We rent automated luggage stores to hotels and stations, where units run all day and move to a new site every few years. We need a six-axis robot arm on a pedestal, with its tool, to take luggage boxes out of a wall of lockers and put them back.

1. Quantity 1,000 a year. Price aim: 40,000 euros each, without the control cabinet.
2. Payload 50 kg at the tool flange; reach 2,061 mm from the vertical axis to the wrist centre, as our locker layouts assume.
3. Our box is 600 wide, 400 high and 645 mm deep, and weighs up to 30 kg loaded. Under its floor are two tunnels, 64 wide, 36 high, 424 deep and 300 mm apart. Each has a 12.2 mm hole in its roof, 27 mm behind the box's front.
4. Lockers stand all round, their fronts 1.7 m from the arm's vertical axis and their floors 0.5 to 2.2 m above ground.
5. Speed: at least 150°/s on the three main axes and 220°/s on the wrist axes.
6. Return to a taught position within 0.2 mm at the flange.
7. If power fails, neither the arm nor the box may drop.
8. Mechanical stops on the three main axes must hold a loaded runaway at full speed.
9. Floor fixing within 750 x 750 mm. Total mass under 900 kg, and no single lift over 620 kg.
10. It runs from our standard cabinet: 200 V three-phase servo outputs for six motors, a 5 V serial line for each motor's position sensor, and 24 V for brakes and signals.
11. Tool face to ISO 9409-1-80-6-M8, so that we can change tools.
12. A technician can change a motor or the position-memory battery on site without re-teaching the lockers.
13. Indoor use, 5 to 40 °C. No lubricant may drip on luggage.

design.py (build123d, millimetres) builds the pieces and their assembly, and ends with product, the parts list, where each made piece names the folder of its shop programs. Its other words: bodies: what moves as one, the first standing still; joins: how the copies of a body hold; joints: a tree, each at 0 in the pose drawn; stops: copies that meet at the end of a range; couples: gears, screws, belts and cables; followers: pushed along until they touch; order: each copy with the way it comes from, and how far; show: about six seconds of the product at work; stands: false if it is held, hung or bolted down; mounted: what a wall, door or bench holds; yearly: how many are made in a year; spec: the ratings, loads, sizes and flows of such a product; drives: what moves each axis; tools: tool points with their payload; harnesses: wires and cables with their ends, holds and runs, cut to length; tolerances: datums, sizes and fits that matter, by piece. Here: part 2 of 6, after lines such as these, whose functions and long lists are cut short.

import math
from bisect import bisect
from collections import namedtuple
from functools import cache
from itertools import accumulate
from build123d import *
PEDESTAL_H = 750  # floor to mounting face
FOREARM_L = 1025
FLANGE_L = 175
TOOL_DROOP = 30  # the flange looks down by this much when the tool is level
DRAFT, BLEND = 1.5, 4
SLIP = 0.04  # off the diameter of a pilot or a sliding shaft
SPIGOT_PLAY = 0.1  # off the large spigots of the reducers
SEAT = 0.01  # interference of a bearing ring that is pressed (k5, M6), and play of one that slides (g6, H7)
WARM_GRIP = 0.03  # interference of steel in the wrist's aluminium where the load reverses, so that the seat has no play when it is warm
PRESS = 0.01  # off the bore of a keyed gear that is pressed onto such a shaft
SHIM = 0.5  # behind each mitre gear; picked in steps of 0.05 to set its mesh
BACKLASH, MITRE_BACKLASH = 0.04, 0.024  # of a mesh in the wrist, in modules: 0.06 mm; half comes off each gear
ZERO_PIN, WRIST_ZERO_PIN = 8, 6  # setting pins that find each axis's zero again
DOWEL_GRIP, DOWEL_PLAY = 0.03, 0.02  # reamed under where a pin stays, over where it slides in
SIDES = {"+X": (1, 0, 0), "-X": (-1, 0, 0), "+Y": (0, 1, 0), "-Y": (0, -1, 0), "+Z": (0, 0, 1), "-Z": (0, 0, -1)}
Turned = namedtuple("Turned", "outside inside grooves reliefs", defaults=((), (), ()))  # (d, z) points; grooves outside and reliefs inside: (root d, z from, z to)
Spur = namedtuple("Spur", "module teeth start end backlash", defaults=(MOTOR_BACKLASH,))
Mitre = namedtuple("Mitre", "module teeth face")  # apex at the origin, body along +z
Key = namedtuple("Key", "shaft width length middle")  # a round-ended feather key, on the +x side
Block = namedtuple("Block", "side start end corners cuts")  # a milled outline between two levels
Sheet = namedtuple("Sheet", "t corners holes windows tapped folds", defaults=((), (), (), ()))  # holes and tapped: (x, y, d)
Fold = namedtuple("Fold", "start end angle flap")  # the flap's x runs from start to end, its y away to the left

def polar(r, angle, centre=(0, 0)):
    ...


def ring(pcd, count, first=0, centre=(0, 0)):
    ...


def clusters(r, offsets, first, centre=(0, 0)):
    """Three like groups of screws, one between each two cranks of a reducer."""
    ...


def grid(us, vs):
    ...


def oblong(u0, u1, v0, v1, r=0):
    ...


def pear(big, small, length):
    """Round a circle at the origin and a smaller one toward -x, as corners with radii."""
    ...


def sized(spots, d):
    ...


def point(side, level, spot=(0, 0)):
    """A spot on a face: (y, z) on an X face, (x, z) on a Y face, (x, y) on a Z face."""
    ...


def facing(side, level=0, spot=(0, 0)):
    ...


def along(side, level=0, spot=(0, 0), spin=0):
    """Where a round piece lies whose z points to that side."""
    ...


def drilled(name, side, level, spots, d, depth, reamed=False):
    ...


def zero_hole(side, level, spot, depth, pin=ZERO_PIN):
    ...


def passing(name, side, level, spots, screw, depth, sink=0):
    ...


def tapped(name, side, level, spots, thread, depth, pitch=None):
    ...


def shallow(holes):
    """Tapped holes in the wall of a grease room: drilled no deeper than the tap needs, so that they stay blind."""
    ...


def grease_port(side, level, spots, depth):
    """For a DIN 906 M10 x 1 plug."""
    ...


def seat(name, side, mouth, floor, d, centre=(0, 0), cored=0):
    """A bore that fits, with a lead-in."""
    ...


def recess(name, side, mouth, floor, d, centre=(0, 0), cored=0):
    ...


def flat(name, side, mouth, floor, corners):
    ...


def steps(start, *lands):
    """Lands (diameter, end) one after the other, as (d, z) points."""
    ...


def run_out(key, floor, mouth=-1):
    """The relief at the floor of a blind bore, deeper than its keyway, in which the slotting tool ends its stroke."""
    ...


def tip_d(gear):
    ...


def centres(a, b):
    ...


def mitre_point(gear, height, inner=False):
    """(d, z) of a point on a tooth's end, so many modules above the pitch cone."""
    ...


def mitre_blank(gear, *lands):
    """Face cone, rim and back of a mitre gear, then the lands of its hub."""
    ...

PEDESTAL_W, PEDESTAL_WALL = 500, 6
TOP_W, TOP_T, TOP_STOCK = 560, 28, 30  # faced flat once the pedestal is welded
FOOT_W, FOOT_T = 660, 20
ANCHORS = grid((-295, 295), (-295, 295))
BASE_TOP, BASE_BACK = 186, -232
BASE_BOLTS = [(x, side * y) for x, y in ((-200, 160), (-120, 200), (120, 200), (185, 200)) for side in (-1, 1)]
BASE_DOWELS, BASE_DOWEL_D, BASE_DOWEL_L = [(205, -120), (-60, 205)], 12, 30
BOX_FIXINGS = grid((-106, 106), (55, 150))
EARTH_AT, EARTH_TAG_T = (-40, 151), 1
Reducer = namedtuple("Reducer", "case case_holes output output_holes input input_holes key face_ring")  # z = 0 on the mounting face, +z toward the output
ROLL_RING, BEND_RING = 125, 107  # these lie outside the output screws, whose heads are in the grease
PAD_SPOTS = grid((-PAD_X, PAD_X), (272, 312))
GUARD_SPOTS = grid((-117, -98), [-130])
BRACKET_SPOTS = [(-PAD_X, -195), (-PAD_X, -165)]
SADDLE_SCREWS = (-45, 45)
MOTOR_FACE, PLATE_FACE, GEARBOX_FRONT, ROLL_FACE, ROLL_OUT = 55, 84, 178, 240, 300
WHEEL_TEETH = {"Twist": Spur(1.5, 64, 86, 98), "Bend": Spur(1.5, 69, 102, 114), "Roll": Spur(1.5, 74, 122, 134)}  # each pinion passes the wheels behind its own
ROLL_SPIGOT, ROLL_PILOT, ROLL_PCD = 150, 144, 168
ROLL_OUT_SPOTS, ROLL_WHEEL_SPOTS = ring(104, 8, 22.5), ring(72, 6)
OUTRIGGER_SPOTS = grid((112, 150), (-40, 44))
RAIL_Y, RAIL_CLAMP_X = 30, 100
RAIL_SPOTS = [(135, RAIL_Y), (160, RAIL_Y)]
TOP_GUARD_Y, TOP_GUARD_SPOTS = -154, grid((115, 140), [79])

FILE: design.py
# Wheels and the concentric shafts in the forearm. Both shafts are located at the wrist; their rear ends slide in the wheels on keys as the forearm warms
BEND_TUBE_STOCK, BEND_TUBE_WALL, BEND_TUBE_D, BEND_TUBE_TAIL, TWIST_SHAFT_D = 25, 4, 24.9, 24, 15
TWIST_WHEEL = Turned(steps(PLATE_FACE - 7, (25 + SEAT, PLATE_FACE), (28, 86), (tip_d(WHEEL_TEETH["Twist"]), 98), (28, 102), (25 + SEAT, 109)), steps(PLATE_FACE - 7, (TWIST_SHAFT_D, 109)))
BEND_WHEEL = Turned(steps(102, (tip_d(WHEEL_TEETH["Bend"]), 114), (46, 120), (40, 122), (35 + SEAT, 132), (34, 142)), steps(102, (37 + SEAT, 109), (33, 111), (BEND_TUBE_TAIL, 142)))
ROLL_WHEEL = Turned(steps(122, (tip_d(WHEEL_TEETH["Roll"]), 134), (84, 138)), steps(122, (55 + SEAT, 132), (50, 134), (58, 138)))
ROLL_WHEEL_HOLES = passing("screws", "-Z", 122, ROLL_WHEEL_SPOTS, 5, 16, 6)

# ---------------------------------------------------------------- wrist (x from the wrist centre, y along axis 5)

CHEEK_TEETH = Spur(1.5, 44, 0, 10, BACKLASH)
IDLER = (-centres(CHEEK_TEETH, CHEEK_TEETH), 0)
ROOT = (2 * IDLER[0], 0)  # the cross shaft at the wrist's root
APEX = FOREARM_L + ROOT[0]
WRIST_BACK = -182
FOREARM_END = FOREARM_L + WRIST_BACK
NEAR_FACE, NEAR_INSIDE, FAR_INSIDE, GEAR_FLOOR, FAR_FACE = -54, -38, 45, 56, 88
TWIST_PLANE, BEND_PLANE = 64, 77  # where the two gear trains begin
NEAR_R, CHEEK_R, ROOT_R = 98, 78, 48
MITRE_ADDENDUM, MITRE_DEDENDUM = 0.8, 1.1
LARGE_MITRE, SMALL_MITRE = Mitre(2.5, 26, 10), Mitre(2.5, 16, 7)
TUBE_END, PINION_BACK, PINION_BEARING = 64, 36, 52  # from the mitres' apex
TOE, LARGE_TOE = (mitre_point(gear, MITRE_ADDENDUM, True)[1] for gear in (SMALL_MITRE, LARGE_MITRE))
BEND_TUBE_X, TWIST_SHAFT_X = (113, APEX - TUBE_END), (PLATE_FACE - 4, APEX - 11)
BEND_TUBE = Turned([(BEND_TUBE_TAIL - 1.8, BEND_TUBE_X[0]), *steps(BEND_TUBE_X[0] + 3, (BEND_TUBE_TAIL - SLIP / 2, 146)),
                    *steps(149, (BEND_TUBE_D + SEAT, ROLL_OUT + 15), (BEND_TUBE_STOCK, BEND_TUBE_X[1] - 34), (BEND_TUBE_D + SEAT, BEND_TUBE_X[1] - 2)), (BEND_TUBE_D - 0.8, BEND_TUBE_X[1])],
                   steps(BEND_TUBE_X[0], (BEND_TUBE_STOCK - 2 * BEND_TUBE_WALL, BEND_TUBE_X[1])))  # two cones lead the seal's lip up to its track
Circlip = namedtuple("Circlip", "shaft groove t back lug")  # DIN 471; the groove is 0.1 wider than the ring
SLEEVE_CLIP, SHAFT_CLIP = Circlip(25, 23.9, 1.2, 3, 4.4), Circlip(15, 14.3, 1, 2.2, 3.6)
SHAFT_CLIPS_X = (APEX - PINION_BACK - 7 - SHAFT_CLIP.t, APEX - TOE)  # behind the bearing, and before the pinion
TWIST_SHAFT = Turned([(TWIST_SHAFT_D - 0.9, TWIST_SHAFT_X[0]),
                      *steps(TWIST_SHAFT_X[0] + 2, (TWIST_SHAFT_D - SLIP, 112), (TWIST_SHAFT_D, APEX - PINION_BACK), (TWIST_SHAFT_D - SLIP, TWIST_SHAFT_X[1] - 0.5)),
                      (TWIST_SHAFT_D - 0.9, TWIST_SHAFT_X[1])],
                     grooves=[(SHAFT_CLIP.groove, x - play, x - play + SHAFT_CLIP.t + 0.1) for x, play in zip(SHAFT_CLIPS_X, (0.1, 0))])
TUBE_KEYS = [Key(BEND_TUBE_TAIL, 4, 25, 129.5), Key(BEND_TUBE_D, 4, 25, APEX - 82)]  # as deep as the tube's wall allows
SHAFT_KEYS = [Key(TWIST_SHAFT_D, 5, 25, 97), Key(TWIST_SHAFT_D, 5, 20, APEX - 25)]

# Gears, shafts and bushes of the wrist; z counts from the mitres' apex
# The wrist's grease stays in the wrist: one lip seal runs on the bend pinion's hub, one in its bore on the twist shaft, and an O-ring at the tube's end shuts the keyway
HUB_SEAL, SHAFT_SEAL, SHAFT_SEAL_BACK, TUBE_END_RING = (34.9, 47, 7), (TWIST_SHAFT_D, 24, 7), 54, (18, 1.5)
HUB_SEAL_BACK, TUBE_END_GROOVE = PINION_BEARING + 18, TUBE_END - 1.15
SEAL_GRIP = 0.1  # on the rim of the seal that turns with the pinion
BEND_PINION = Turned([*mitre_blank(LARGE_MITRE, (41, PINION_BEARING - SHIM), (35 + SEAT, PINION_BEARING + 10), (HUB_SEAL[0], 92)), (HUB_SEAL[0] - 3, 96)],
                     steps(LARGE_TOE, (46, 27), (30, PINION_BACK), (28 - SEAT, PINION_BACK + 7), (SHAFT_SEAL[1], SHAFT_SEAL_BACK), (17, TUBE_END_GROOVE), (21.2, TUBE_END), (BEND_TUBE_D - PRESS, 96)),
                     reliefs=[run_out(TUBE_KEYS[1], TUBE_END, 1)])
BEND_MITRE = Turned(mitre_blank(LARGE_MITRE, (21, 42 - SHIM)), steps(LARGE_TOE, (46, 27), (12 - PRESS, 42 - SHIM)))
TWIST_PINION = Turned(mitre_blank(SMALL_MITRE, (26, PINION_BACK - SHIM)), steps(TOE, (TWIST_SHAFT_D, PINION_BACK - SHIM)))
TWIST_SLEEVE = Turned(mitre_blank(SMALL_MITRE, (28, 26 - SHIM), (25 + SEAT, 59), (25 - SLIP / 2, 76.5)), steps(TOE, (16, 76.5)), [(SLEEVE_CLIP.groove, 73, 74.3)])
FLANGE_PINION = Turned(mitre_blank(SMALL_MITRE, (30, 44 - SHIM), (25 + SEAT, 106), (15 - SLIP / 2, 137)))
PINION_SPACER = Turned(steps(56, (30, 94)), steps(56, (25.1, 94)))
SLEEVE_KEY, FLANGE_KEY = Key(25, 5, 12, 66), Key(15, 5, 25, 123)
CROSS_SHAFT = Turned(steps(-50, (12 + SEAT, -27), (15, BEND_PLANE), (12 + SEAT, 97)))
CROSS_KEYS = [Key(12, 4, 10, -34), Key(12, 4, 10, BEND_PLANE + 6)]
BEND_SHAFT = Turned(steps(-104, (12 + SEAT, -96), (15, BEND_PLANE), (12 + SEAT, 97)))
BEND_KEYS = [Key(15, 5, 25, -72), CROSS_KEYS[1]]
TWIST_GEAR = Turned(steps(-5, (28.6, -4), (36, 0), (tip_d(CHEEK_TEETH), 10)), steps(-5, (25, 9), (38, 10)))
BEND_GEAR = Turned(steps(0, (tip_d(CHEEK_TEETH), 10), (21, 12)), steps(0, (12 - PRESS, 12)))
IDLER_GEAR = Turned(steps(0, (tip_d(CHEEK_TEETH), 10), (40, 11)), steps(0, (32 - SEAT, 10), (29, 11)))
IDLER_PIN = Turned(steps(47, (10 + DOWEL_GRIP, GEAR_FLOOR), (17, TWIST_PLANE), (12 + SEAT, 87), (12 - SLIP, 96)))
IDLER_SPACER = Turned(steps(74, (17, BEND_PLANE)), steps(74, (12.1, BEND_PLANE)))
TRUNNION_D, TRUNNION_PCD = 46, 56
TRUNNION_SPOTS = ring(TRUNNION_PCD, 4, 45)
TRUNNION_BEARINGS = (26, 52)
TRUNNION_TOP = 59
TRUNNION = Turned([(42, 24), *steps(27.5, (45 - SEAT, 42)), *steps(44, (TRUNNION_D + WARM_GRIP, GEAR_FLOOR), (66, TRUNNION_TOP))],
                  steps(24, (37 + SEAT, 33), (34, 52), (37 - SEAT, TRUNNION_TOP)))  # one cone leads the seal's lip on, the other leads it into its press fit
TRUNNION_HOLES = passing("screws", "+Z", TRUNNION_TOP, TRUNNION_SPOTS, 4, 3)
TRUNNION_JACKS = tapped("jacking holes", "+Z", TRUNNION_TOP, ring(TRUNNION_PCD, 2), 4, 5)  # two screws in them lift it out

BEND_SPIGOT, BEND_PILOT = 150, 116
BEND_CASE_SPOTS, BEND_OUT_SPOTS = ring(170, 12, 15), clusters(47, (-14, 14), 60)
BEND_REDUCER = Reducer(
    Turned(steps(-32, (132, -24), (140 - SLIP, -18), (190, 0), (BEND_SPIGOT - SPIGOT_PLAY, 15)), steps(-32, (118, -20), (110, 2), (117, 15))),
    [passing("case screws", "-Z", -18, BEND_CASE_SPOTS, 8, 18)],
    Turned(steps(-32, (117.9, -20.05), (109, 2.05), (BEND_PILOT - SPIGOT_PLAY, 24)), steps(-32, (30.1, -3.9), (20, 24))),
    [passing("body screws", "-Z", -32, BEND_OUT_SPOTS, 8, 56, 9)],
    Turned(steps(-32, (30, -4)), steps(-32, (15 + SLIP / 2, -4))), [], BEND_KEYS[0], BEND_RING)
TWIST_FACE, TWIST_OUT, TWIST_SPIGOT, TWIST_PILOT, TWIST_D = 122, 160, 100, 86, 125
TWIST_CASE_SPOTS, TWIST_OUT_SPOTS, TWIST_DOWEL = ring(113, 12, 15), ring(66, 12, 15), polar(38, 210)
TWIST_PORT = grease_port("+Z", TWIST_OUT - TWIST_FACE, [(0, 0)], 23)  # outlet, reached through flange and tool
TWIST_REDUCER = Reducer(
    Turned(steps(-16, (72, -10), (TWIST_SPIGOT - SLIP, 0), (TWIST_D, 20), (100, 33)), steps(-16, (41, -12), (62, -6), (87, 6), (80, 14), (87, 33))),
    [passing("case screws", "+Z", 20, TWIST_CASE_SPOTS, 5, 20, 6)],
    Turned(steps(-11, (60, -5), (86.9, 5.95), (79, 14.05), (TWIST_PILOT - SPIGOT_PLAY, 38)), steps(-11, (28.1, 16))),
    [tapped("flange screws", "+Z", 38, TWIST_OUT_SPOTS, 6, 15), drilled("dowel", "+Z", 38, [TWIST_DOWEL], 6 + DOWEL_PLAY, 10, True), TWIST_PORT],
    Turned(steps(-13, (28, 15.9)), steps(-13, (15, 15.9))), [], FLANGE_KEY, None)

# ISO 9409-1-80-6-M8 face: 100 across, recess 50 H7, six M8 and one 8 pin on an 80 circle
TOOL_RECESS, TOOL_SPOTS, TOOL_DOWEL = 50, ring(80, 6), polar(40, 30)
TOOL_FLANGE = Turned(steps(TWIST_OUT - 3, (100, FLANGE_L)), steps(TWIST_OUT - 3, (TWIST_PILOT, TWIST_OUT), (25, 169), (TOOL_RECESS, FLANGE_L)))
TOOL_FLANGE_HOLES = [passing("reducer screws", "+Z", FLANGE_L, TWIST_OUT_SPOTS, 6, FLANGE_L - TWIST_OUT, 7), shallow(tapped("tool screws", "+Z", FLANGE_L, TOOL_SPOTS, 8, 10)),
                     drilled("dowel", "+Z", FLANGE_L, [TOOL_DOWEL], 8 + DOWEL_PLAY, 9, True)]
# Axes 4, 5 and 6 are zeroed with two-pin gauges: casing to forearm, wrist housing to tilting body, tilting body to flange
TOOL_FLANGE_PINS = [drilled("reducer dowel", "-Z", TWIST_OUT, [TWIST_DOWEL], 6 - DOWEL_GRIP, 10, True), zero_hole("+Y", 50, (0, 168), 7, WRIST_ZERO_PIN)]

# Covers on the near side; z counts along -y
CAP_SPOTS, ROOT_CAP_SPOTS = ring(80, 16), ring(41, 4, 45)
ROUND_COVER = Turned([(192, 72), (192, 85), (152, 85), (104, 104)], [(140, 72), (140, 79), (136, 79), (136, 87), (100, 93), (60, 93), (60, 104)])
ROUND_COVER_HOLES = [passing("case screws", "+Z", 85, BEND_CASE_SPOTS, 8, 13, 7), shallow(tapped("cap screws", "+Z", 104, CAP_SPOTS, 4, 6.5)),
                     shallow(tapped("puller holes", "+Z", 85, ring(170, 6), 5, 8))]
BEND_CAP = Turned(steps(96, (60 - SLIP, 104), (98, 111)), steps(96, (28 + SEAT, 104), (24, 106)))
BEND_CAP_HOLES = passing("screws", "+Z", 111, CAP_SPOTS, 4, 7, 4)
BEND_CAP_PORT = grease_port("+Z", 111, [(0, -22)], 17)  # outlet behind the reducer of axis 5
ROOT_CAP = Turned(steps(50, (28 - SLIP, 54), (52, 58)), steps(50, (24, 52)))
ROOT_CAP_HOLES = passing("screws", "+Z", 58, ROOT_CAP_SPOTS, 4, 4)

WRIST_JOINT_SPOTS = grid((-49, 49), (-21, 21)) + grid((-36, 36), (-36, 36))  # y, z
WRIST_PILOT, WRIST_DOWEL, PINION_WAY = 74, (52, 0), 70
RETAINER = Turned(steps(APEX - PINION_BEARING, (55 - SLIP, FOREARM_END + 4.2), (WRIST_PILOT - 0.4, FOREARM_END + 6)), steps(APEX - PINION_BEARING, (49, FOREARM_END + 6)))  # the wrist clamps the pinion's bearing by it
ROOT_ROWS = [(-188, -64, 64, -47, 47, 4, 0), (-168, -63, 66, -47, 47, 4, 0), (-140, -62, 70, -46, 46, 5, 0), (-110, -62, 70, -47, 47, 5, 0), (-70, -60, 70, -54, 54, 5, 0)]
FORK_GAP = [(130, -130), (130, 130), (-170, 130), (-78, 0, 42), (-170, -130)]  # x, z: room for the tilting body through 125 degrees
GEAR_COVER_T = 13
GEAR_COVER_SPOTS = [*(polar(CHEEK_R - 6, a) for a in (-100, -50, 0, 50, 100)), *(polar(ROOT_R - 6, a, ROOT) for a in (105, 155, 205, 255)), (-78, 56), (-78, -56)]


def cheek_outline(inset):
    """The far cheek, round at axis 5 and at the root."""
    return pear(CHEEK_R - inset, ROOT_R - inset, -ROOT[0])


ROOT_PORTS = [grease_port(side, way * 46, [(ROOT[0], 4)], 14) for side, way in (("+Z", 1), ("-Z", -1))]  # inlet and outlet
HOUSING_CUTS = [
    flat("gear cover face", "+Y", FAR_FACE + 6, FAR_FACE, cheek_outline(-11)),
    flat("gear room", "+Y", FAR_FACE, GEAR_FLOOR, cheek_outline(12)),
    seat("trunnion seat", "+Y", GEAR_FLOOR, 42, TRUNNION_D), seat("root bush seat", "+Y", GEAR_FLOOR, 20, TRUNNION_D, ROOT, 36),
    drilled("idler pin", "+Y", GEAR_FLOOR, [IDLER], 10, 13, True),
    shallow(tapped("trunnion screws", "+Y", GEAR_FLOOR, [(x + at, z) for at in (0, ROOT[0]) for x, z in TRUNNION_SPOTS], 4, 6.5)),
    tapped("cover screws", "+Y", FAR_FACE, GEAR_COVER_SPOTS, 5, 12),
    flat("reducer face", "-Y", NEAR_FACE - 11, NEAR_FACE, oblong(-158.5, 110, -110, 110, 11)),
    seat("bend reducer seat", "-Y", NEAR_FACE, NEAR_INSIDE + 1, BEND_SPIGOT, cored=138),
    seat("cross shaft bearing seat", "-Y", NEAR_FACE, -38, 28 - SEAT, ROOT),
    tapped("reducer screws", "-Y", NEAR_FACE, BEND_CASE_SPOTS, 8, 19),
    shallow(tapped("cap screws", "-Y", NEAR_FACE, [(x + ROOT[0], z) for x, z in ROOT_CAP_SPOTS], 4, 7.5)),
    flat("forearm face", "-X", WRIST_BACK - 7, WRIST_BACK, oblong(-76, 76, -60, 60, 11)),
    seat("forearm pilot", "-X", WRIST_BACK, WRIST_BACK + 6, WRIST_PILOT, cored=PINION_WAY - 6), recess("pinion way", "-X", WRIST_BACK + 6, ROOT[0] - 12, PINION_WAY, cored=PINION_WAY - 6),
    drilled("forearm dowel", "-X", WRIST_BACK, [WRIST_DOWEL], 6 - DOWEL_GRIP, 10, True), zero_hole("+Z", NEAR_R, (0, (NEAR_FACE + NEAR_INSIDE) / 2), 10, WRIST_ZERO_PIN),
    shallow(tapped("forearm screws", "-X", WRIST_BACK, WRIST_JOINT_SPOTS, 8, 16)), *ROOT_PORTS]
GEAR_COVER_HOLES = passing("screws", "+Y", FAR_FACE + GEAR_COVER_T, GEAR_COVER_SPOTS, 5, GEAR_COVER_T, 6)
COVER_PORTS = grease_port("+Y", FAR_FACE + GEAR_COVER_T, [(46, 0), (ROOT[0] - 25, 0)], GEAR_COVER_T + 2)
GEAR_COVER_CUTS = [
    flat("joint face", "-Y", FAR_FACE - 3, FAR_FACE, cheek_outline(-11)),
    *[seat("bearing seat", "-Y", FAR_FACE, 97.1, 28 + SEAT, spot) for spot in ((0, 0), ROOT)],
    *[recess("bearing relief", "-Y", 97, 98.5, 24, spot) for spot in ((0, 0), ROOT)],
    seat("idler pin seat", "-Y", FAR_FACE, 97, 12, IDLER), GEAR_COVER_HOLES, COVER_PORTS]
BARREL_R, BARREL_Y, CUP_R = 62, (-34, 42), TWIST_D / 2
# The bearing on the trunnion takes most of a sideways moment off the near cheek. Its lip seal is pressed into the same bore, down to its outer ring
SUPPORT_BEARING, WRIST_SEAL = (45, 75, 10), (45, 75, 7)
SUPPORT_Y = BARREL_Y[1] - WRIST_SEAL[2] - SUPPORT_BEARING[2]
NECK_ROWS = [(30, -33, 36, -50, 50, 4, 0), (70, -34, 35, -40, 40, 3.5, 0), (90, -34, 35, -42, 42, 3.5, 0), (108, -34, 36, -50, 50, 3, 0)]
TILT_PORTS = [grease_port(side, way * BARREL_R, [(0, -17)], 36) for side, way in (("+Z", 1), ("-Z", -1))]  # inlet and outlet
TILT_SIDE_HOLES = [*TILT_PORTS, zero_hole("+Z", CUP_R, (TWIST_FACE - 7, 0), 8, WRIST_ZERO_PIN)]
TORQUE_FLAT, TORQUE_SPOTS = CUP_R + 1.5, grid([TWIST_FACE - 7], (-5, 5))  # a pad for the slip ring's arm
TORQUE_PAD = oblong(TWIST_FACE - 13, TWIST_FACE + 3, CUP_R - 8, TORQUE_FLAT + 2, 2)  # x, y
TILT_CUTS = [
    flat("torque arm pad", "+Y", TORQUE_FLAT + 2.5, TORQUE_FLAT, oblong(98, 134, -24, 24, 6.5)), shallow(tapped("torque arm screws", "+Y", TORQUE_FLAT, TORQUE_SPOTS, 4, 9.5)),
    recess("reducer side", "-Y", BARREL_Y[0] - 5, BARREL_Y[0], 136, cored=40), seat("bend reducer pilot", "-Y", BARREL_Y[0], -30, BEND_PILOT, cored=40),
    tapped("bend reducer screws", "-Y", -30, BEND_OUT_SPOTS, 8, 21),
    recess("trunnion side", "+Y", BARREL_Y[1] + 5, BARREL_Y[1], 136, cored=50),
    seat("support bearing seat", "+Y", BARREL_Y[1], SUPPORT_Y, SUPPORT_BEARING[1] - WARM_GRIP, cored=50), recess("bearing relief", "+Y", SUPPORT_Y, 20, 68, cored=50),
    recess("twist reducer face", "+X", TWIST_FACE + 5, TWIST_FACE, 134, cored=34), seat("twist reducer seat", "+X", TWIST_FACE, 111.5, TWIST_SPIGOT, cored=34),
    recess("room round the reducer", "+X", 111.5, 105.5, 73, cored=34),
    seat("pinion bearing seat", "+X", 105.5, 44, 47 + SEAT, cored=34), recess("pinion way", "+X", 44, 12, 44.5, cored=34),
    shallow(tapped("twist reducer screws", "+X", TWIST_FACE, TWIST_CASE_SPOTS, 5, 12.5)), *TILT_SIDE_HOLES]

# ---------------------------------------------------------------- forearm

FOREARM_WALL = 8
FOREARM_BELL = 90
FOREARM_LINE = [(314, 84, 4), (348, 61, 110), (780, 42, 900)]  # x, r, radius
FOREARM_CORE = [(250, 0), (250, 18), (314, 18), (322, 40, 10), (370, 60 - FOREARM_WALL, 80), (780, 42 - FOREARM_WALL), (803, 33, 8), (812, 21), (895, 21), (895, 0)]
FOREARM_FLANGE = oblong(-64, 64, -47, 47, 30)  # y, z
FOREARM_FLANGE_T, FOREARM_NECK_D = 16, 88
WRIST_SCREW_HOLES = passing("wrist screws", "+X", FOREARM_END, WRIST_JOINT_SPOTS, 8, FOREARM_FLANGE_T)
FOREARM_CUTS = [
    recess("rear face", "-X", ROLL_OUT - 11, ROLL_OUT - 4, 194, cored=36), seat("roll reducer pilot", "-X", ROLL_OUT - 4, ROLL_OUT, ROLL_PILOT, cored=36),
    seat("seal seat", "-X", ROLL_OUT, ROLL_OUT + 8, 47, cored=36), tapped("roll reducer screws", "-X", ROLL_OUT, ROLL_OUT_SPOTS, 8, 20),
    recess("spigot face", "+X", FOREARM_END + 9, FOREARM_END + 4, 156, cored=42), seat("pinion bearing seat", "+X", FOREARM_END + 4, APEX - PINION_BEARING - 10, 55 - SEAT, cored=42),
    seat("hub seal seat", "+X", APEX - PINION_BEARING - 10, APEX - HUB_SEAL_BACK, HUB_SEAL[1], cored=42),
    WRIST_SCREW_HOLES, drilled("wrist dowel", "+X", FOREARM_END, [WRIST_DOWEL], 6 + DOWEL_PLAY, 9, True), zero_hole("+Y", FOREARM_BELL, (ROLL_OUT + 3, 0), 10, WRIST_ZERO_PIN)]

# ---------------------------------------------------------------- pedestal plates

SHELL_FLAT = PEDESTAL_W / 2 - 3 * PEDESTAL_WALL
COLUMN_H = PEDESTAL_H - TOP_T - FOOT_T
SHELL_LEG = Sheet(PEDESTAL_WALL, oblong(0, COLUMN_H, 0, SHELL_FLAT))
PEDESTAL_SHELL = Sheet(PEDESTAL_WALL, oblong(-SHELL_FLAT, SHELL_FLAT, 0, COLUMN_H),
                       folds=[Fold((SHELL_FLAT, COLUMN_H), (SHELL_FLAT, 0), 90, SHELL_LEG), Fold((-SHELL_FLAT, 0), (-SHELL_FLAT, COLUMN_H), 90, SHELL_LEG)])
HAND_HOLE, HAND_RIM = 220, 118  # the plate is clamped by this rim while it is faced; both lie inside the base
PEDESTAL_TOP = Sheet(TOP_STOCK, oblong(-TOP_W / 2, TOP_W / 2, -TOP_W / 2, TOP_W / 2, 12), [(0, 0, HAND_HOLE)])
FACED_HALF = [(-TOP_W / 2 - 8, -12, 11), (-HAND_RIM, -12, 11), *ring(2 * HAND_RIM / math.cos(math.radians(22.5)), 8, 22.5)[3::-1], (HAND_RIM, -12, 11),
              (TOP_W / 2 + 8, -12, 11), (TOP_W / 2 + 8, TOP_W / 2 + 8, 11), (-TOP_W / 2 - 8, TOP_W / 2 + 8, 11)]
PEDESTAL_TOP_CUTS = [*(flat("mounting face", "+Z", TOP_STOCK, TOP_T, [(x, side * y, *r) for x, y, *r in FACED_HALF]) for side in (-1, 1)), tapped("robot screws", "+Z", TOP_T, BASE_BOLTS, 20, TOP_T + 5),
                     drilled("dowels", "+Z", TOP_T, BASE_DOWELS, BASE_DOWEL_D - DOWEL_GRIP, BASE_DOWEL_L / 2 + 1, True)]
FOOT_HOLE = 300
PEDESTAL_FOOT = Sheet(FOOT_T, oblong(-FOOT_W / 2, FOOT_W / 2, -FOOT_W / 2, FOOT_W / 2, 20), [(0, 0, FOOT_HOLE)])
ANCHOR_HOLES = passing("anchors", "+Z", FOOT_T, ANCHORS, 20, FOOT_T)

# ---------------------------------------------------------------- connector box (outlines in y, z)

BOX_BACK, BOX_HALF, BOX_BOTTOM, BOX_TOP, BOX_T = -382, 150, 8, 215, 3
BOX_IN, BOX_TIE_Y, BOX_SILL = BOX_HALF - BOX_T, -40, 46
BOX_L = BASE_BACK - BOX_BACK
BOX_SIDE = Sheet(BOX_T, oblong(0, BOX_L, 0, BOX_TOP - BOX_BOTTOM - 2 * BOX_T))
BOX_FLAT = BOX_HALF - 2 * BOX_T
BOX_WRAP = Sheet(BOX_T, oblong(0, BOX_L, -BOX_FLAT, BOX_FLAT),
                 folds=[Fold((0, BOX_FLAT), (BOX_L, BOX_FLAT), -90, BOX_SIDE), Fold((BOX_L, -BOX_FLAT), (0, -BOX_FLAT), -90, BOX_SIDE)])
BOX_FLOOR = Sheet(BOX_T, oblong(0, BOX_L, -BOX_IN, BOX_IN))
BOX_SECTION = [(-BOX_IN, BOX_BOTTOM + BOX_T), (BOX_IN, BOX_BOTTOM + BOX_T), (BOX_IN, BOX_TOP - BOX_T, 4), (-BOX_IN, BOX_TOP - BOX_T, 4)]
BOX_WALL = Sheet(4, BOX_SECTION, [*sized(BOX_FIXINGS, 9), (*EARTH_AT, 6.6)], [oblong(-80, 80, BOX_SILL, 128, 12)])
CABLE_TONGUE = Sheet(4, [(0, -30), (14, -30, 4), (14, -10, 4), (56, -10, 3), (56, -18, 3), (66, -18, 3), (66, 18, 3), (56, 18, 3), (56, 10, 3), (14, 10, 4), (14, 30, 4), (0, 30)])
PANEL_SPOTS = [*grid((-140, 140), (22, 112, 202)), *grid([0], (19, 204))]
BOX_FRAME = Sheet(6, BOX_SECTION, windows=[oblong(-132, 132, 26, 197, 10)], tapped=sized(PANEL_SPOTS, 5))
PANEL_T = 4
PANEL_FACE = BOX_BACK - PANEL_T
HOOD_SPOTS = [(-105, 84), (-45, 84)]  # power, encoders
HOOD_SCREWS = grid((-16, 16), (-51.5, 51.5))  # size 16B bulkhead housing
HOOD_FIXINGS = [(y + u, z + v) for y, z in HOOD_SPOTS for u, v in HOOD_SCREWS]
HOOD_GLAND = Pos(0, -27, 106) * Rot(40, 0, 0)
POWER_CODE, ENCODER_CODE = grid([-13], (-38, 38)), grid((-13, 13), [38])  # guide pins: neither hood goes on the other's socket
AIR_INLET, USER_INLET = (-75, 166), (86, 133)
AIR_THREAD = 16.662  # G 3/8
USER_SCREWS = grid((-15.5, 15.5), (-15.5, 15.5))
USER_FIXINGS = [(USER_INLET[0] + u, USER_INLET[1] + v) for u, v in USER_SCREWS]
BATTERY_PLATE_SPOTS, BLANK_SPOTS = grid((20, 126), (34, 98)), grid((62, 110), (166, 190))
CONNECTOR_PANEL = Sheet(PANEL_T, oblong(-BOX_HALF, BOX_HALF, BOX_BOTTOM, BOX_TOP, 6), [(*AIR_INLET, 21), (*USER_INLET, 31), (86, 178, 22), *sized(PANEL_SPOTS, 5.5)],
              [*(oblong(y - 17.5, y + 17.5, z - 41, z + 41, 2) for y, z in HOOD_SPOTS), oblong(27, 119, 32, 100, 5)],
              sized(HOOD_FIXINGS + BATTERY_PLATE_SPOTS + BLANK_SPOTS, 4) + sized(USER_FIXINGS, 3))
BLANK_PLATE = Sheet(PANEL_T, oblong(55, 117, 159, 196.5, 3), sized(BLANK_SPOTS, 4.5))
BOARD_AT, BOARD_W, BOARD_H, BOARD_T, BOARD_RISE = (86, 66), 56, 50, 1.6, 7
BOARD_HOLES = grid((-23.5, 23.5), (-20.5, 20.5))
BOARD_FIXINGS = [(BOARD_AT[0] + u, BOARD_AT[1] + v) for u, v in BOARD_HOLES]
BATTERY_AT, BATTERY_EARS = (42, 66), grid([0], (-29, 29))
BATTERY_FIXINGS = [(BATTERY_AT[0] + u, BATTERY_AT[1] + v) for u, v in BATTERY_EARS]
BATTERY_PLATE = Sheet(PANEL_T, oblong(13, 133, 27, 105, 3), sized(BATTERY_PLATE_SPOTS, 4.5), tapped=sized(BOARD_FIXINGS + BATTERY_FIXINGS, 3))

# ---------------------------------------------------------------- harness clamps and brackets

SLEEVE_D, CLAMP_H, CLAMP_HALF, CLAMP_L, CLAMP_SCREW, CLAMP_EAR = 46, 27, 42, 42, 35.5, 35
BRACKET_T = 5
CLAMP_R, CLAMP_EDGE = SLEEVE_D / 2, 1  # foot and cap are sawn from two extrusions
CLAMP_HOLES = passing("screws", "+Z", CLAMP_EAR, grid([0], (-CLAMP_SCREW, CLAMP_SCREW)), 5, CLAMP_EAR)

CLAMP_FOOT = Block("+X", -CLAMP_L / 2, CLAMP_L / 2, [
    (-CLAMP_HALF, 0, CLAMP_EDGE), (CLAMP_HALF, 0, CLAMP_EDGE), (CLAMP_HALF, CLAMP_H, CLAMP_EDGE), (CLAMP_R, CLAMP_H), (CLAMP_R, CLAMP_H - CLAMP_R, CLAMP_R),
    (-CLAMP_R, CLAMP_H - CLAMP_R, CLAMP_R), (-CLAMP_R, CLAMP_H), (-CLAMP_HALF, CLAMP_H, CLAMP_EDGE)], [CLAMP_HOLES])
CLAMP_CAP = Block("+X", -CLAMP_L / 2, CLAMP_L / 2, [
    (-CLAMP_HALF, CLAMP_H, CLAMP_EDGE), (-CLAMP_R, CLAMP_H), (-CLAMP_R, CLAMP_H + CLAMP_R, CLAMP_R), (CLAMP_R, CLAMP_H + CLAMP_R, CLAMP_R), (CLAMP_R, CLAMP_H), (CLAMP_HALF, CLAMP_H, CLAMP_EDGE),
    (CLAMP_HALF, CLAMP_EAR, CLAMP_EDGE), (CLAMP_R + 4, CLAMP_EAR, 3.2), (CLAMP_R - 3.5, CLAMP_H + CLAMP_R + 5, 25), (3.5 - CLAMP_R, CLAMP_H + CLAMP_R + 5, 25),
    (-CLAMP_R - 4, CLAMP_EAR, 3.2), (-CLAMP_HALF, CLAMP_EAR, CLAMP_EDGE)], [CLAMP_HOLES._replace(depth=CLAMP_EAR - CLAMP_H)])


def clamp_holes(centre, angle):
    """Tapped holes for a clamp whose harness runs at that angle."""
    return sized(ring(2 * CLAMP_SCREW, 2, angle + 90, centre), 5)


def joggle(start, end, rise, angle, flap):
    """Two bends that lift a flap clear of the face that the sheet is screwed to."""
    width = math.dist(start, end)
    return Fold(start, end, angle, Sheet(flap.t, oblong(0, width, 0, rise), folds=[Fold((0, rise), (width, rise), -angle, flap)]))


def tongue(width, length, r=6):
    return [(0, 0), (width, 0), (width, length, r), (0, length, r)]


def lip(start, end, angle, t, width, **holes):
    """A flange along a bracket's edge."""
    return Fold(start, end, angle, Sheet(t, tongue(math.dist(start, end), width, 4), **holes))


SADDLE_HALF = 85
LOWER_CLAMP, UPPER_CLAMP = ((SADDLE_HALF, 48), 90), ((SADDLE_HALF, 55), 90)  # centre on the flap, direction
LOWER_SPARES, UPPER_SPARES = grid((20, 2 * SADDLE_HALF - 20), [106]), grid([20], (20, 50))  # for the user's hoses
LOWER_SADDLE = Sheet(BRACKET_T, [(-SADDLE_HALF, -16), (SADDLE_HALF, -16), (SADDLE_HALF, 20, 6), (-SADDLE_HALF, 20, 6)], sized(grid(SADDLE_SCREWS, [0]), 6.6),
                     folds=[joggle((SADDLE_HALF, -16), (-SADDLE_HALF, -16), 24, 38, Sheet(BRACKET_T, tongue(2 * SADDLE_HALF, 136), tapped=clamp_holes(*LOWER_CLAMP) + sized(LOWER_SPARES, 6)))])
UPPER_SADDLE = Sheet(BRACKET_T, oblong(-SADDLE_HALF, SADDLE_HALF, -14, 14), sized(grid(SADDLE_SCREWS, [0]), 6.6),
                     folds=[joggle((SADDLE_HALF, -14), (-SADDLE_HALF, -14), 22, 22, Sheet(BRACKET_T, tongue(2 * SADDLE_HALF, 71), tapped=clamp_holes(*UPPER_CLAMP) + sized(UPPER_SPARES, 6))),
                            joggle((-SADDLE_HALF, 14), (SADDLE_HALF, 14), 22, 22, Sheet(BRACKET_T, tongue(2 * SADDLE_HALF, 47)))])
HEAD_CLAMP, HEAD_RAMP = ((-4, 43), -25), 14
HEAD_LOBE = Sheet(BRACKET_T, [(0, 0), (72, 0), (89, 6, 6), (89, 35, 10), (39, 36, 10), (36, 66, 20), (18, 92, 18), (-24, 78, 30), (-44, 52, 30), (-47, 14, 14), (-22, 1, 20)],
                  tapped=clamp_holes(*HEAD_CLAMP))
HEAD_BRACKET = Sheet(BRACKET_T, [(-128, -240), (-82, -240), (-82, -152, 8), (-128, -152, 8)], sized(BRACKET_SPOTS, 9), folds=[Fold(
    (-82, -240), (-128, -240), HEAD_RAMP, Sheet(BRACKET_T, [(0, 0), (46, 0), (46, 16, 10), (123, 44, 10), (123, 72), (51, 72), (51, 52, 10), (0, 26, 10)],
                                                folds=[Fold((51, 72), (123, 72), 90 - HEAD_RAMP, HEAD_LOBE)]))])
OUTLET_CLAMP = ((21, 49), 0)
OUTLET_SHELF = Fold((-92, 93), (-50, 93), -90, Sheet(BRACKET_T, tongue(42, 93), tapped=clamp_holes(*OUTLET_CLAMP)))
OUTLET_SHIELD = Sheet(BRACKET_T, [(0, 0), (38, 0), (38, 32, 12), (140, 34, 20), (141, 84, 40), (100, 144, 120), (86, 176, 22), (-14, 177, 36), (-43, 146, 36), (-43, 84, 3), (-50, 84, 3),
                                  OUTLET_SHELF.end, OUTLET_SHELF.start, (-92, 66, 10), (-42, 62, 10), (-40, 34, 14), (0, 30, 10)], folds=[OUTLET_SHELF])
OUTLET_GUARD = Sheet(BRACKET_T, [(-128, -142, 6), (-88, -142, 6), (-90, -112), (-128, -112)], sized(GUARD_SPOTS, 9), folds=[Fold((-128, -112), (-90, -112), 90, OUTLET_SHIELD)])
LEAD_RAIL = Sheet(4, oblong(-150, 130, 294, 372, 8), sized(PAD_SPOTS[1::2], 13.5), [oblong(-138, -40, 346, 360, 5), oblong(-20, 118, 346, 360, 5)])
# The outrigger reaches out behind the harness and hooks round its front; the end plate is screwed to the hook and carries the clamp
WEB_ANGLE, HOOK_SLANT, WEB_L, WEB_DROP, HOOK_ROOT, HOOK_L, HOOK_DEPTH = 36, 60, 163, 69, 72, 79, 45
HOOK_SKEW = math.degrees(math.atan(1 / math.tan(math.radians(HOOK_SLANT)) / math.cos(math.radians(WEB_ANGLE))))  # of the bend on the web
HOOK_BEND = math.degrees(math.acos(math.sin(math.radians(WEB_ANGLE)) * math.sin(math.radians(HOOK_SLANT))))
HOOK_FLARE = math.degrees(math.atan(math.cos(math.radians(HOOK_SLANT)) * math.tan(math.radians(WEB_ANGLE))))  # between the wall's two bends
OUTRIGGER_TIP, OUTRIGGER_SPARE = grid((18, 48), [12]), (14, 12)
HOOK_TOP = polar(-24, HOOK_FLARE, (0, HOOK_DEPTH))
HOOK_LIP = lip(HOOK_TOP, polar(HOOK_L, HOOK_FLARE, HOOK_TOP), 90, BRACKET_T, 20, tapped=sized(OUTRIGGER_TIP, 5))
HOOK_WALL = Sheet(BRACKET_T, [(0, 0), (HOOK_ROOT, 0), HOOK_LIP.end, HOOK_TOP, (-66, 16, 6), (-58, -10, 6)], folds=[HOOK_LIP])
WEB_END = Fold((WEB_DROP, WEB_L), polar(HOOK_ROOT, -HOOK_SKEW, (WEB_DROP, WEB_L)), HOOK_BEND, HOOK_WALL)
OUTRIGGER = Sheet(BRACKET_T, [(102, -54, 6), (166, -54), (166, 14), (160, 14), (162, 58, 6), (102, 58, 6)], sized(OUTRIGGER_SPOTS, 9), folds=[Fold(
    (166, 14), (166, -54), WEB_ANGLE, Sheet(BRACKET_T, [(0, 0), (68, 0), WEB_END.end, WEB_END.start], tapped=sized([OUTRIGGER_SPARE], 6), folds=[WEB_END]))])
OUTRIGGER_CLAMP = ((226, -122), HOOK_SLANT)
OUTRIGGER_PLATE_PLAN = [(175, -116, 8), (208, -172, 8), (238, -186, 4), (321, -41, 4), (303, -29, 8), (266, -32, 12), (244, -77, 12), (195, -81, 8)]
# The top guard is a channel, open toward the harness, on a set-back foot
GUARD_T, GUARD_LEDGE, GUARD_H, GUARD_L = 3, 18, 38, 122
GUARD_SPARES = grid((20, 54), [12])  # screws for the user's hose ties
GUARD_ROOF = lip((0, GUARD_H), (GUARD_L, GUARD_H), -90, GUARD_T, 22, tapped=sized(GUARD_SPARES, 5))
GUARD_BACK = Fold((-3, 2), (-3, GUARD_H - 2), -90, Sheet(GUARD_T, [(0, 0), (GUARD_H - 4, 0), (GUARD_H + 4, 3, 2), (GUARD_H + 4, 26, 4), (-24, 26, 6), (-24, 3, 6)]))
GUARD_PEAK = lip((GUARD_L + 6, GUARD_H - 1), (GUARD_L + 50, GUARD_H - 20), -90, GUARD_T, 12)
GUARD_BAND = Sheet(GUARD_T, [(0, 0), (GUARD_L, 0), (GUARD_L + 6, 1, 2), (GUARD_L + 40, -14, 4), GUARD_PEAK.end, GUARD_PEAK.start, GUARD_ROOF.end, GUARD_ROOF.start, GUARD_BACK.end, GUARD_BACK.start],
                   folds=[GUARD_ROOF, GUARD_BACK, GUARD_PEAK])
TOP_GUARD = Sheet(GUARD_T, [(102, 68, 5), (154, 68, 5), (154, 115), (102, 115)], sized(TOP_GUARD_SPOTS, 6.6), folds=[Fold(
    (102, 115), (154, 115), 90, Sheet(GUARD_T, [(0, 0), (52, 0), (GUARD_L - 26, 6, 3), (GUARD_L - 26, GUARD_LEDGE), (-26, GUARD_LEDGE), (-26, 4, 3)],
                                      folds=[Fold((-26, GUARD_LEDGE), (GUARD_L - 26, GUARD_LEDGE), -90, GUARD_BAND)]))])
RAIL_END = -67
CLIP_D, CLIP_W, CLIP_T, CLIP_LINER, CLIP_SCREW = 18, 15, 1, 1.8, 17  # a rubber-lined P-clip aims the tool cable along the forearm
CLIP_H, CLIP_FOOT = CLIP_D / 2 + CLIP_LINER + CLIP_T, 2 * CLIP_T + 0.2
FINGER_AT, FINGER_W, FINGER_YAW, FINGER_DIP, RAIL_CLIP = (296, 88), 38, -22, 20, (13, 22)  # the rail's finger is bent down under the clip
RAIL_FINGER = Fold(FINGER_AT, polar(FINGER_W, FINGER_YAW - 90, FINGER_AT), -FINGER_DIP, Sheet(6, tongue(FINGER_W, 34), tapped=[(RAIL_CLIP[0] + CLIP_SCREW, RAIL_CLIP[1], 6)]))
TOP_RAIL = Sheet(6, [(RAIL_END, RAIL_Y - 11, 4), (RAIL_END + 36, RAIL_Y - 11, 10), (84, RAIL_Y - 44, 6), (140, RAIL_Y - 44, 6), (172, RAIL_Y - 12, 6), (172, RAIL_Y + 20, 6),
                     (*polar(-20, FINGER_YAW, RAIL_FINGER.end), 20), RAIL_FINGER.end, FINGER_AT, (*polar(-20, FINGER_YAW, FINGER_AT), 20),
                     (165, RAIL_Y + 44, 6), (84, RAIL_Y + 44, 6), (RAIL_END + 36, RAIL_Y + 11, 10), (RAIL_END, RAIL_Y + 11, 4)],
                 sized(RAIL_SPOTS, 6.6), tapped=clamp_holes((RAIL_CLAMP_X, RAIL_Y), 0), folds=[RAIL_FINGER])

# ---------------------------------------------------------------- slip ring round the tool flange (x along axis 6, from the wrist centre)

# The tool cable ends on its stator, so that axis 6 winds up no cable; eight ways
SLIP_RING_D, SLIP_RING_BACK, SLIP_RING_GAP = 130, 143, 163
SLIP_RING_STATOR = Turned(steps(SLIP_RING_BACK, (SLIP_RING_D, SLIP_RING_GAP)), steps(SLIP_RING_BACK, (110.1, 144.95), (116, 161.05), (110.1, SLIP_RING_GAP)))
SLIP_RING_ROTOR = Turned(steps(SLIP_RING_BACK, (110, 145), (115, 161), (110, SLIP_RING_GAP + 1), (116, FLANGE_L)), steps(SLIP_RING_BACK, (102, TWIST_OUT - 3), (100.1, FLANGE_L)))
ROTOR_SPOTS, ROTOR_LUG, ROTOR_LEAD = ring(108, 2, 90), oblong(50, 83, 14, 28, 3), (76, 21)  # y, z
ROTOR_THREADS = tapped("screws", "+X", FLANGE_L, ROTOR_SPOTS, 3, 9)
STATOR_ARM = [(TWIST_FACE - 13, TORQUE_FLAT), (SLIP_RING_BACK, TORQUE_FLAT), (SLIP_RING_BACK, 60), (156, 60), (156, 66), (146, TORQUE_FLAT + 4), (TWIST_FACE - 13, TORQUE_FLAT + 4)]  # x, y
STATOR_HOLES = passing("screws", "+Y", TORQUE_FLAT + 4, TORQUE_SPOTS, 4, 4)
STATOR_SOCKET = Pos(123, 117, -5) * Rot(0, -9, 0)  # its mouth: plug and cable pass outside the gear cover at the upper end of the bend

# ---------------------------------------------------------------- box tool (level, from the flange's middle) and what it carries

TRAY_TOP, TRAY_T, TRAY_HALF, TRAY_BACK, BOX_FRONT = -65, 10, 200, -56, 148
ADAPTER_T, GUSSET_Y, GUSSET_T, CHEEK_Y, TINE_Y, SENSOR_Y = 12, 56, 12, 194, 150, 100
GUSSET_LEVELS, GUSSET_FEET, CHEEK_FEET, TINE_FEET = (-30, 55), (40, 115), (-20, 45, 110), (44, 70, 130)
TINE_DOWELS = (57, 116)  # they hold the pitch of the two pins
ADAPTER_HOLES = passing("flange screws", "+X", ADAPTER_T, TOOL_SPOTS, 8, ADAPTER_T)
ADAPTER_ROTOR_HOLES = passing("slip ring screws", "+X", ADAPTER_T, ROTOR_SPOTS, 3, ADAPTER_T)
ADAPTER_GUSSET_HOLES = passing("gusset screws", "-X", 0, grid((-GUSSET_Y, GUSSET_Y), GUSSET_LEVELS), 6, ADAPTER_T)
TOOL_ADAPTER = Block("+X", 0, ADAPTER_T, oblong(-65, 65, -66, 80, 6), [
    seat("centring ring seat", "-X", 0, 5, TOOL_RECESS), recess("way to the grease plug", "-X", 5, ADAPTER_T + 0.5, 25),
    ADAPTER_HOLES, ADAPTER_ROTOR_HOLES, ADAPTER_GUSSET_HOLES, drilled("dowel", "-X", 0, [TOOL_DOWEL], 8 - DOWEL_GRIP, ADAPTER_T + 1.5, True)])
CENTRING_RING = Turned(steps(-5.9, (TOOL_RECESS - SLIP, 5)), steps(-5.9, (36, 5)))


def on_adapter(height):
    """x, z of a point on the front of the tool's slanted adapter plate."""
    return polar(height, 90 - TOOL_DROOP, polar(ADAPTER_T, -TOOL_DROOP))


GUSSET_BACK = tapped("adapter screws", "-X", 0, [], 6, 15)._replace(
    out=point("+Y", 0, polar(-1, -TOOL_DROOP)), spots=[point("+Y", 0, on_adapter(h)) for h in GUSSET_LEVELS])
GUSSET_WINDOW = recess("lightening bore", "+Y", GUSSET_T / 2, -GUSSET_T / 2 - 0.4, 64, (78, -14))
GUSSET = Block("+Y", -GUSSET_T / 2, GUSSET_T / 2, [on_adapter(-64), (on_adapter(-64)[0], TRAY_TOP), (132, TRAY_TOP), (132, 26, 5), (96, on_adapter(80)[1], 5), on_adapter(80)],
               [GUSSET_BACK, GUSSET_WINDOW, tapped("tray screws", "-Z", TRAY_TOP, grid(GUSSET_FEET, [0]), 6, 14)])
CHEEK_X, CHEEK_TOP, CHEEK_T, CHEEK_STEP = (-40, 128), -5, 12, 54
COVER_W, COVER_T, COVER_SCREW_X, COVER_SCREW_Z = 88, 2, 112, -54
CHEEK_COVER_HOLES = [tapped("cover screw", "+Z", CHEEK_TOP, [(COVER_SCREW_X, 0)], 4, 10), tapped("cover screw", "-X", CHEEK_X[0], [(0, COVER_SCREW_Z)], 4, 10)]
TOOL_CHEEK = Block("+Y", -CHEEK_T / 2, CHEEK_T / 2, [(CHEEK_X[0], TRAY_TOP), (CHEEK_X[1], TRAY_TOP), (CHEEK_X[1], CHEEK_TOP), (CHEEK_X[0], CHEEK_TOP, 3)],
                   [tapped("tray screws", "-Z", TRAY_TOP, grid(CHEEK_FEET, [0]), 6, 14), *CHEEK_COVER_HOLES,
                    *(flat("step", side, way * CHEEK_T / 2, way * (CHEEK_T / 2 - 0.8), oblong(CHEEK_STEP, CHEEK_X[1] + 9, TRAY_TOP - 9, CHEEK_TOP + 9, 8.5)) for side, way in (("-Y", -1), ("+Y", 1)))])
COVER_BEND, COVER_ROWS = CHEEK_X[0] + COVER_T, (CHEEK_T / 2, COVER_W - CHEEK_T / 2)  # holes along both edges, so that it fits either side
TOOL_COVER = Sheet(COVER_T, oblong(COVER_BEND, CHEEK_X[1], 0, COVER_W), sized(grid([COVER_SCREW_X], COVER_ROWS), 4.5), folds=[Fold(
    (COVER_BEND, 0), (COVER_BEND, COVER_W), -90, Sheet(COVER_T, oblong(0, COVER_W, 0, CHEEK_TOP - COVER_T - TRAY_TOP - 0.5), sized(grid(COVER_ROWS, [CHEEK_TOP - COVER_T - COVER_SCREW_Z]), 4.5)))])
# The tines enter low, their pins passing under the peaks of the sockets, and lift the pins into the box's front rail.
# A sprung bolt then goes in beside each tine, on the socket's floor, so that the box can't rise off the pins
SOCKET_TOP, SOCKET_W, SOCKET_H, SOCKET_PEAK, BOX_SKIN = -24, 64, 36, 14, 4
TINE_W, TINE_H, TINE_TIP, TINE_THROAT = 24, 24, 562, 6.5  # reaches past the box's middle
PIN_X, PIN_D, PIN_H, PIN_PLAY = 175, 12, 10, 0.2
LOCATING_PIN = Turned([*steps(-12, (8 + DOWEL_GRIP, 0), (PIN_D, PIN_H - 5)), (PIN_D - 7, PIN_H)])
PIN_LAND, PIN_WAIST = 3, 4.8  # the far pin bears only fore and aft, on two lands, so that the pitch has play
PIN_FLANK = (PIN_WAIST - PIN_LAND / 2) / math.sqrt(PIN_D ** 2 - PIN_LAND ** 2) * 2
PIN_DIAMOND = [(PIN_WAIST / PIN_FLANK, 0), (0, PIN_WAIST), (-PIN_WAIST / PIN_FLANK, 0), (0, -PIN_WAIST)]
FORK_TINE = Block("+Y", -TINE_W / 2, TINE_W / 2, [
    (30, TRAY_TOP), (140, TRAY_TOP), (140, SOCKET_TOP - TINE_H, TINE_THROAT), (TINE_TIP - 50, SOCKET_TOP - TINE_H), (TINE_TIP, SOCKET_TOP - 15, 3), (TINE_TIP, SOCKET_TOP - 5, 3),
    (TINE_TIP - 20, SOCKET_TOP), (110, SOCKET_TOP, 8), (30, -40, 5)],
    [tapped("tray screws", "-Z", TRAY_TOP, grid(TINE_FEET, [0]), 8, 17), drilled("tray dowels", "-Z", TRAY_TOP, grid(TINE_DOWELS, [0]), 6 - DOWEL_GRIP, 10, True),
     drilled("locating pin", "+Z", SOCKET_TOP, [(PIN_X, 0)], 8, 13, True)])
BOLT_D, BOLT_H, BOLT_STROKE, LOCK_L, LOCK_W, LOCK_H = 10, 10.5, 12, 76, 24, 28
LOCK_X, LOCK_Y, LOCK_FEET = BOX_FRONT - 2, 175, grid((-68, -12), (-8, 8))
LOCK_THREADS = tapped("screws", "-Z", 0, LOCK_FEET, 3, 7)
TRAY_LOCK_HOLES = passing("lock screws", "-Z", TRAY_TOP - TRAY_T, [(LOCK_X + u, side * LOCK_Y + v) for side in (-1, 1) for u, v in LOCK_FEET], 3, TRAY_T)
SENSOR_X, SENSOR_EARS = 130, grid([-4], (-11, 11))
SENSOR_FIXINGS = [(SENSOR_X + u, side * SENSOR_Y + v) for side in (-1, 1) for u, v in SENSOR_EARS]
DISTRIBUTOR_AT, DISTRIBUTOR_EARS, DISTRIBUTOR_FRONT, DISTRIBUTOR_END = (-49, 0), grid([0], (-116, 116)), 24, 109
DISTRIBUTOR_FIXINGS = [(DISTRIBUTOR_AT[0] + u, DISTRIBUTOR_AT[1] + v) for u, v in DISTRIBUTOR_EARS]
TRAY_HOLES = passing("gusset and cheek screws", "-Z", TRAY_TOP - TRAY_T, grid(GUSSET_FEET, (-GUSSET_Y, GUSSET_Y)) + grid(CHEEK_FEET, (-CHEEK_Y, CHEEK_Y)), 6, TRAY_T, 6)
TRAY_TINE_HOLES = passing("tine screws", "-Z", TRAY_TOP - TRAY_T, grid(TINE_FEET, (-TINE_Y, TINE_Y)), 8, TRAY_T, 4)
TRAY_DOWELS = grid(TINE_DOWELS, (-TINE_Y, TINE_Y))
TRAY_FLOOR = 4  # under the pockets; from the tines to the gussets the plate stays whole
TRAY_POCKETS = [flat("lightening pocket", "+Z", TRAY_TOP, TRAY_TOP - TRAY_T + TRAY_FLOOR, oblong(-20, front, y - half, y + half, 10.5))
                for front, y, half in ((136, 0, 46), (20, -125, 59), (20, 125, 59))]
TOOL_TRAY = Block("+Z", TRAY_TOP - TRAY_T, TRAY_TOP, oblong(TRAY_BACK, BOX_FRONT, -TRAY_HALF - 3, TRAY_HALF + 3, 4),
                  [*TRAY_POCKETS, TRAY_HOLES, TRAY_TINE_HOLES, TRAY_LOCK_HOLES, tapped("sensor screws", "-Z", TRAY_TOP - TRAY_T, SENSOR_FIXINGS + DISTRIBUTOR_FIXINGS, 4, TRAY_T + 2),
                   drilled("tine dowels", "-Z", TRAY_TOP - TRAY_T, TRAY_DOWELS, 6 + DOWEL_PLAY, TRAY_T + 1.5, True)])
TRAY_EDGE_HOLES = tapped("edge holes", "-X", TRAY_BACK, grid((-150, -50, 50, 150), [TRAY_TOP - TRAY_T / 2]), 4, 8)
LUGGAGE_HALF, LUGGAGE_BOTTOM, LUGGAGE_TOP, LUGGAGE_FRONT_TOP, LUGGAGE_BACK, LUGGAGE_SILL = 300, -80, 276, 322, 792, -6
LUGGAGE_FLOOR, LUGGAGE_RAIL = -22, 200  # the suitcase lies in a pan between the sills
SILL_SCREWS = grid((187, 367, 577, 757), [-60])
SUITCASE, SUITCASE_X, SUITCASE_ZIPS = (360, 500, 218), 480, (107, 145)

# ---------------------------------------------------------------- modelling helpers


def rounded_corners(corners):
    """For each corner of an outline: where its radius begins, its middle and its end."""
    for before, corner, after in zip([corners[-1], *corners], corners, [*corners[1:], corners[0]]):
        tip, r = Vector(*corner[:2]), corner[2] if len(corner) > 2 else 0
        back, on = (Vector(*before[:2]) - tip).normalized(), (Vector(*after[:2]) - tip).normalized()
        half = math.radians(back.get_angle(on)) / 2
        yield (tip + back * r / math.tan(half), tip + (back + on).normalized() * r * (1 / math.sin(half) - 1), tip + on * r / math.tan(half)) if r else (tip, None, tip)


def outline(corners):
    """A face from corners (u, v) or (u, v, radius)."""
    turns, edges = list(rounded_corners(corners)), []
    for (start, middle, end), (following, _, _) in zip(turns, turns[1:] + turns[:1]):
        if middle is not None:
            edges.append(Edge.make_three_point_arc(start, middle, end))
        if (following - end).length > 1e-5:
            edges.append(Edge.make_line(end, following))
    return Face(Wire(edges))


def plan(side, level, corners):
    """An outline laid on a face."""
    plane = facing(side, level)
    return plane * outline([(*tuple(plane.to_local_coords(Vector(point(side, level, c))))[:2], *c[2:]) for c in corners])


def prism(side, start, end, corners):
    return Solid.extrude(plan(side, start, corners), point(side, end - start))


def spun(corners, place=Location()):
    """A solid of revolution from corners (r, z)."""
    return place * Solid.revolve(Plane.XZ * outline(corners), 360, Axis.Z)


def boss(side, start, end, spot, r, edge=3, draft=2):
    """A round cast boss that is drawn toward its end, where it has the radius r."""
    length = abs(end - start)
    return spun([(0, 0), (r + length * math.tan(math.radians(draft)), 0), (r, length, edge), (0, length)], along(side, start, spot))


def inset(corners, by):
    """The same outline, smaller all round."""
    area = sum(a[0] * b[1] - b[0] * a[1] for a, b in zip(corners, [*corners[1:], corners[0]]))
    moved = []
    for before, corner, after in zip([corners[-1], *corners], corners, [*corners[1:], corners[0]]):
        a, b = (Vector(p[1] - q[1], q[0] - p[0]).normalized() for p, q in ((before, corner), (corner, after)))
        shift = (a + b) * (math.copysign(1, area) * by / (1 + a.dot(b)))
        moved.append((corner[0] + shift.X, corner[1] + shift.Y, *corner[2:]))
    return moved


def drawn(side, start, end, corners, draft=DRAFT):
    """A prism with draft: it has the outline at start and narrows toward end."""
    small = inset(corners, abs(end - start) * math.tan(math.radians(draft)))
    return Solid.make_loft([plan(side, start, corners).outer_wire(), plan(side, end, small).outer_wire()], True)


def between(across, low, high, pull, draft=DRAFT):
    """All that lies between two cast faces, which lean together on both sides of the parting."""
    reach = min(400, 0.45 * (high - low) / math.tan(math.radians(draft)))
    lean, a, p = reach * math.tan(math.radians(draft)), Vector(SIDES["+" + across]), Vector(SIDES["+" + pull])
    rim = [a * u + p * v - a.cross(p) * 1200 for u, v in ((low, 0), (low + lean, -reach), (high - lean, -reach), (high, 0), (high - lean, reach), (low + lean, reach))]
    return Solid.extrude(Face(Wire.make_polygon(rim)), a.cross(p) * 2400)
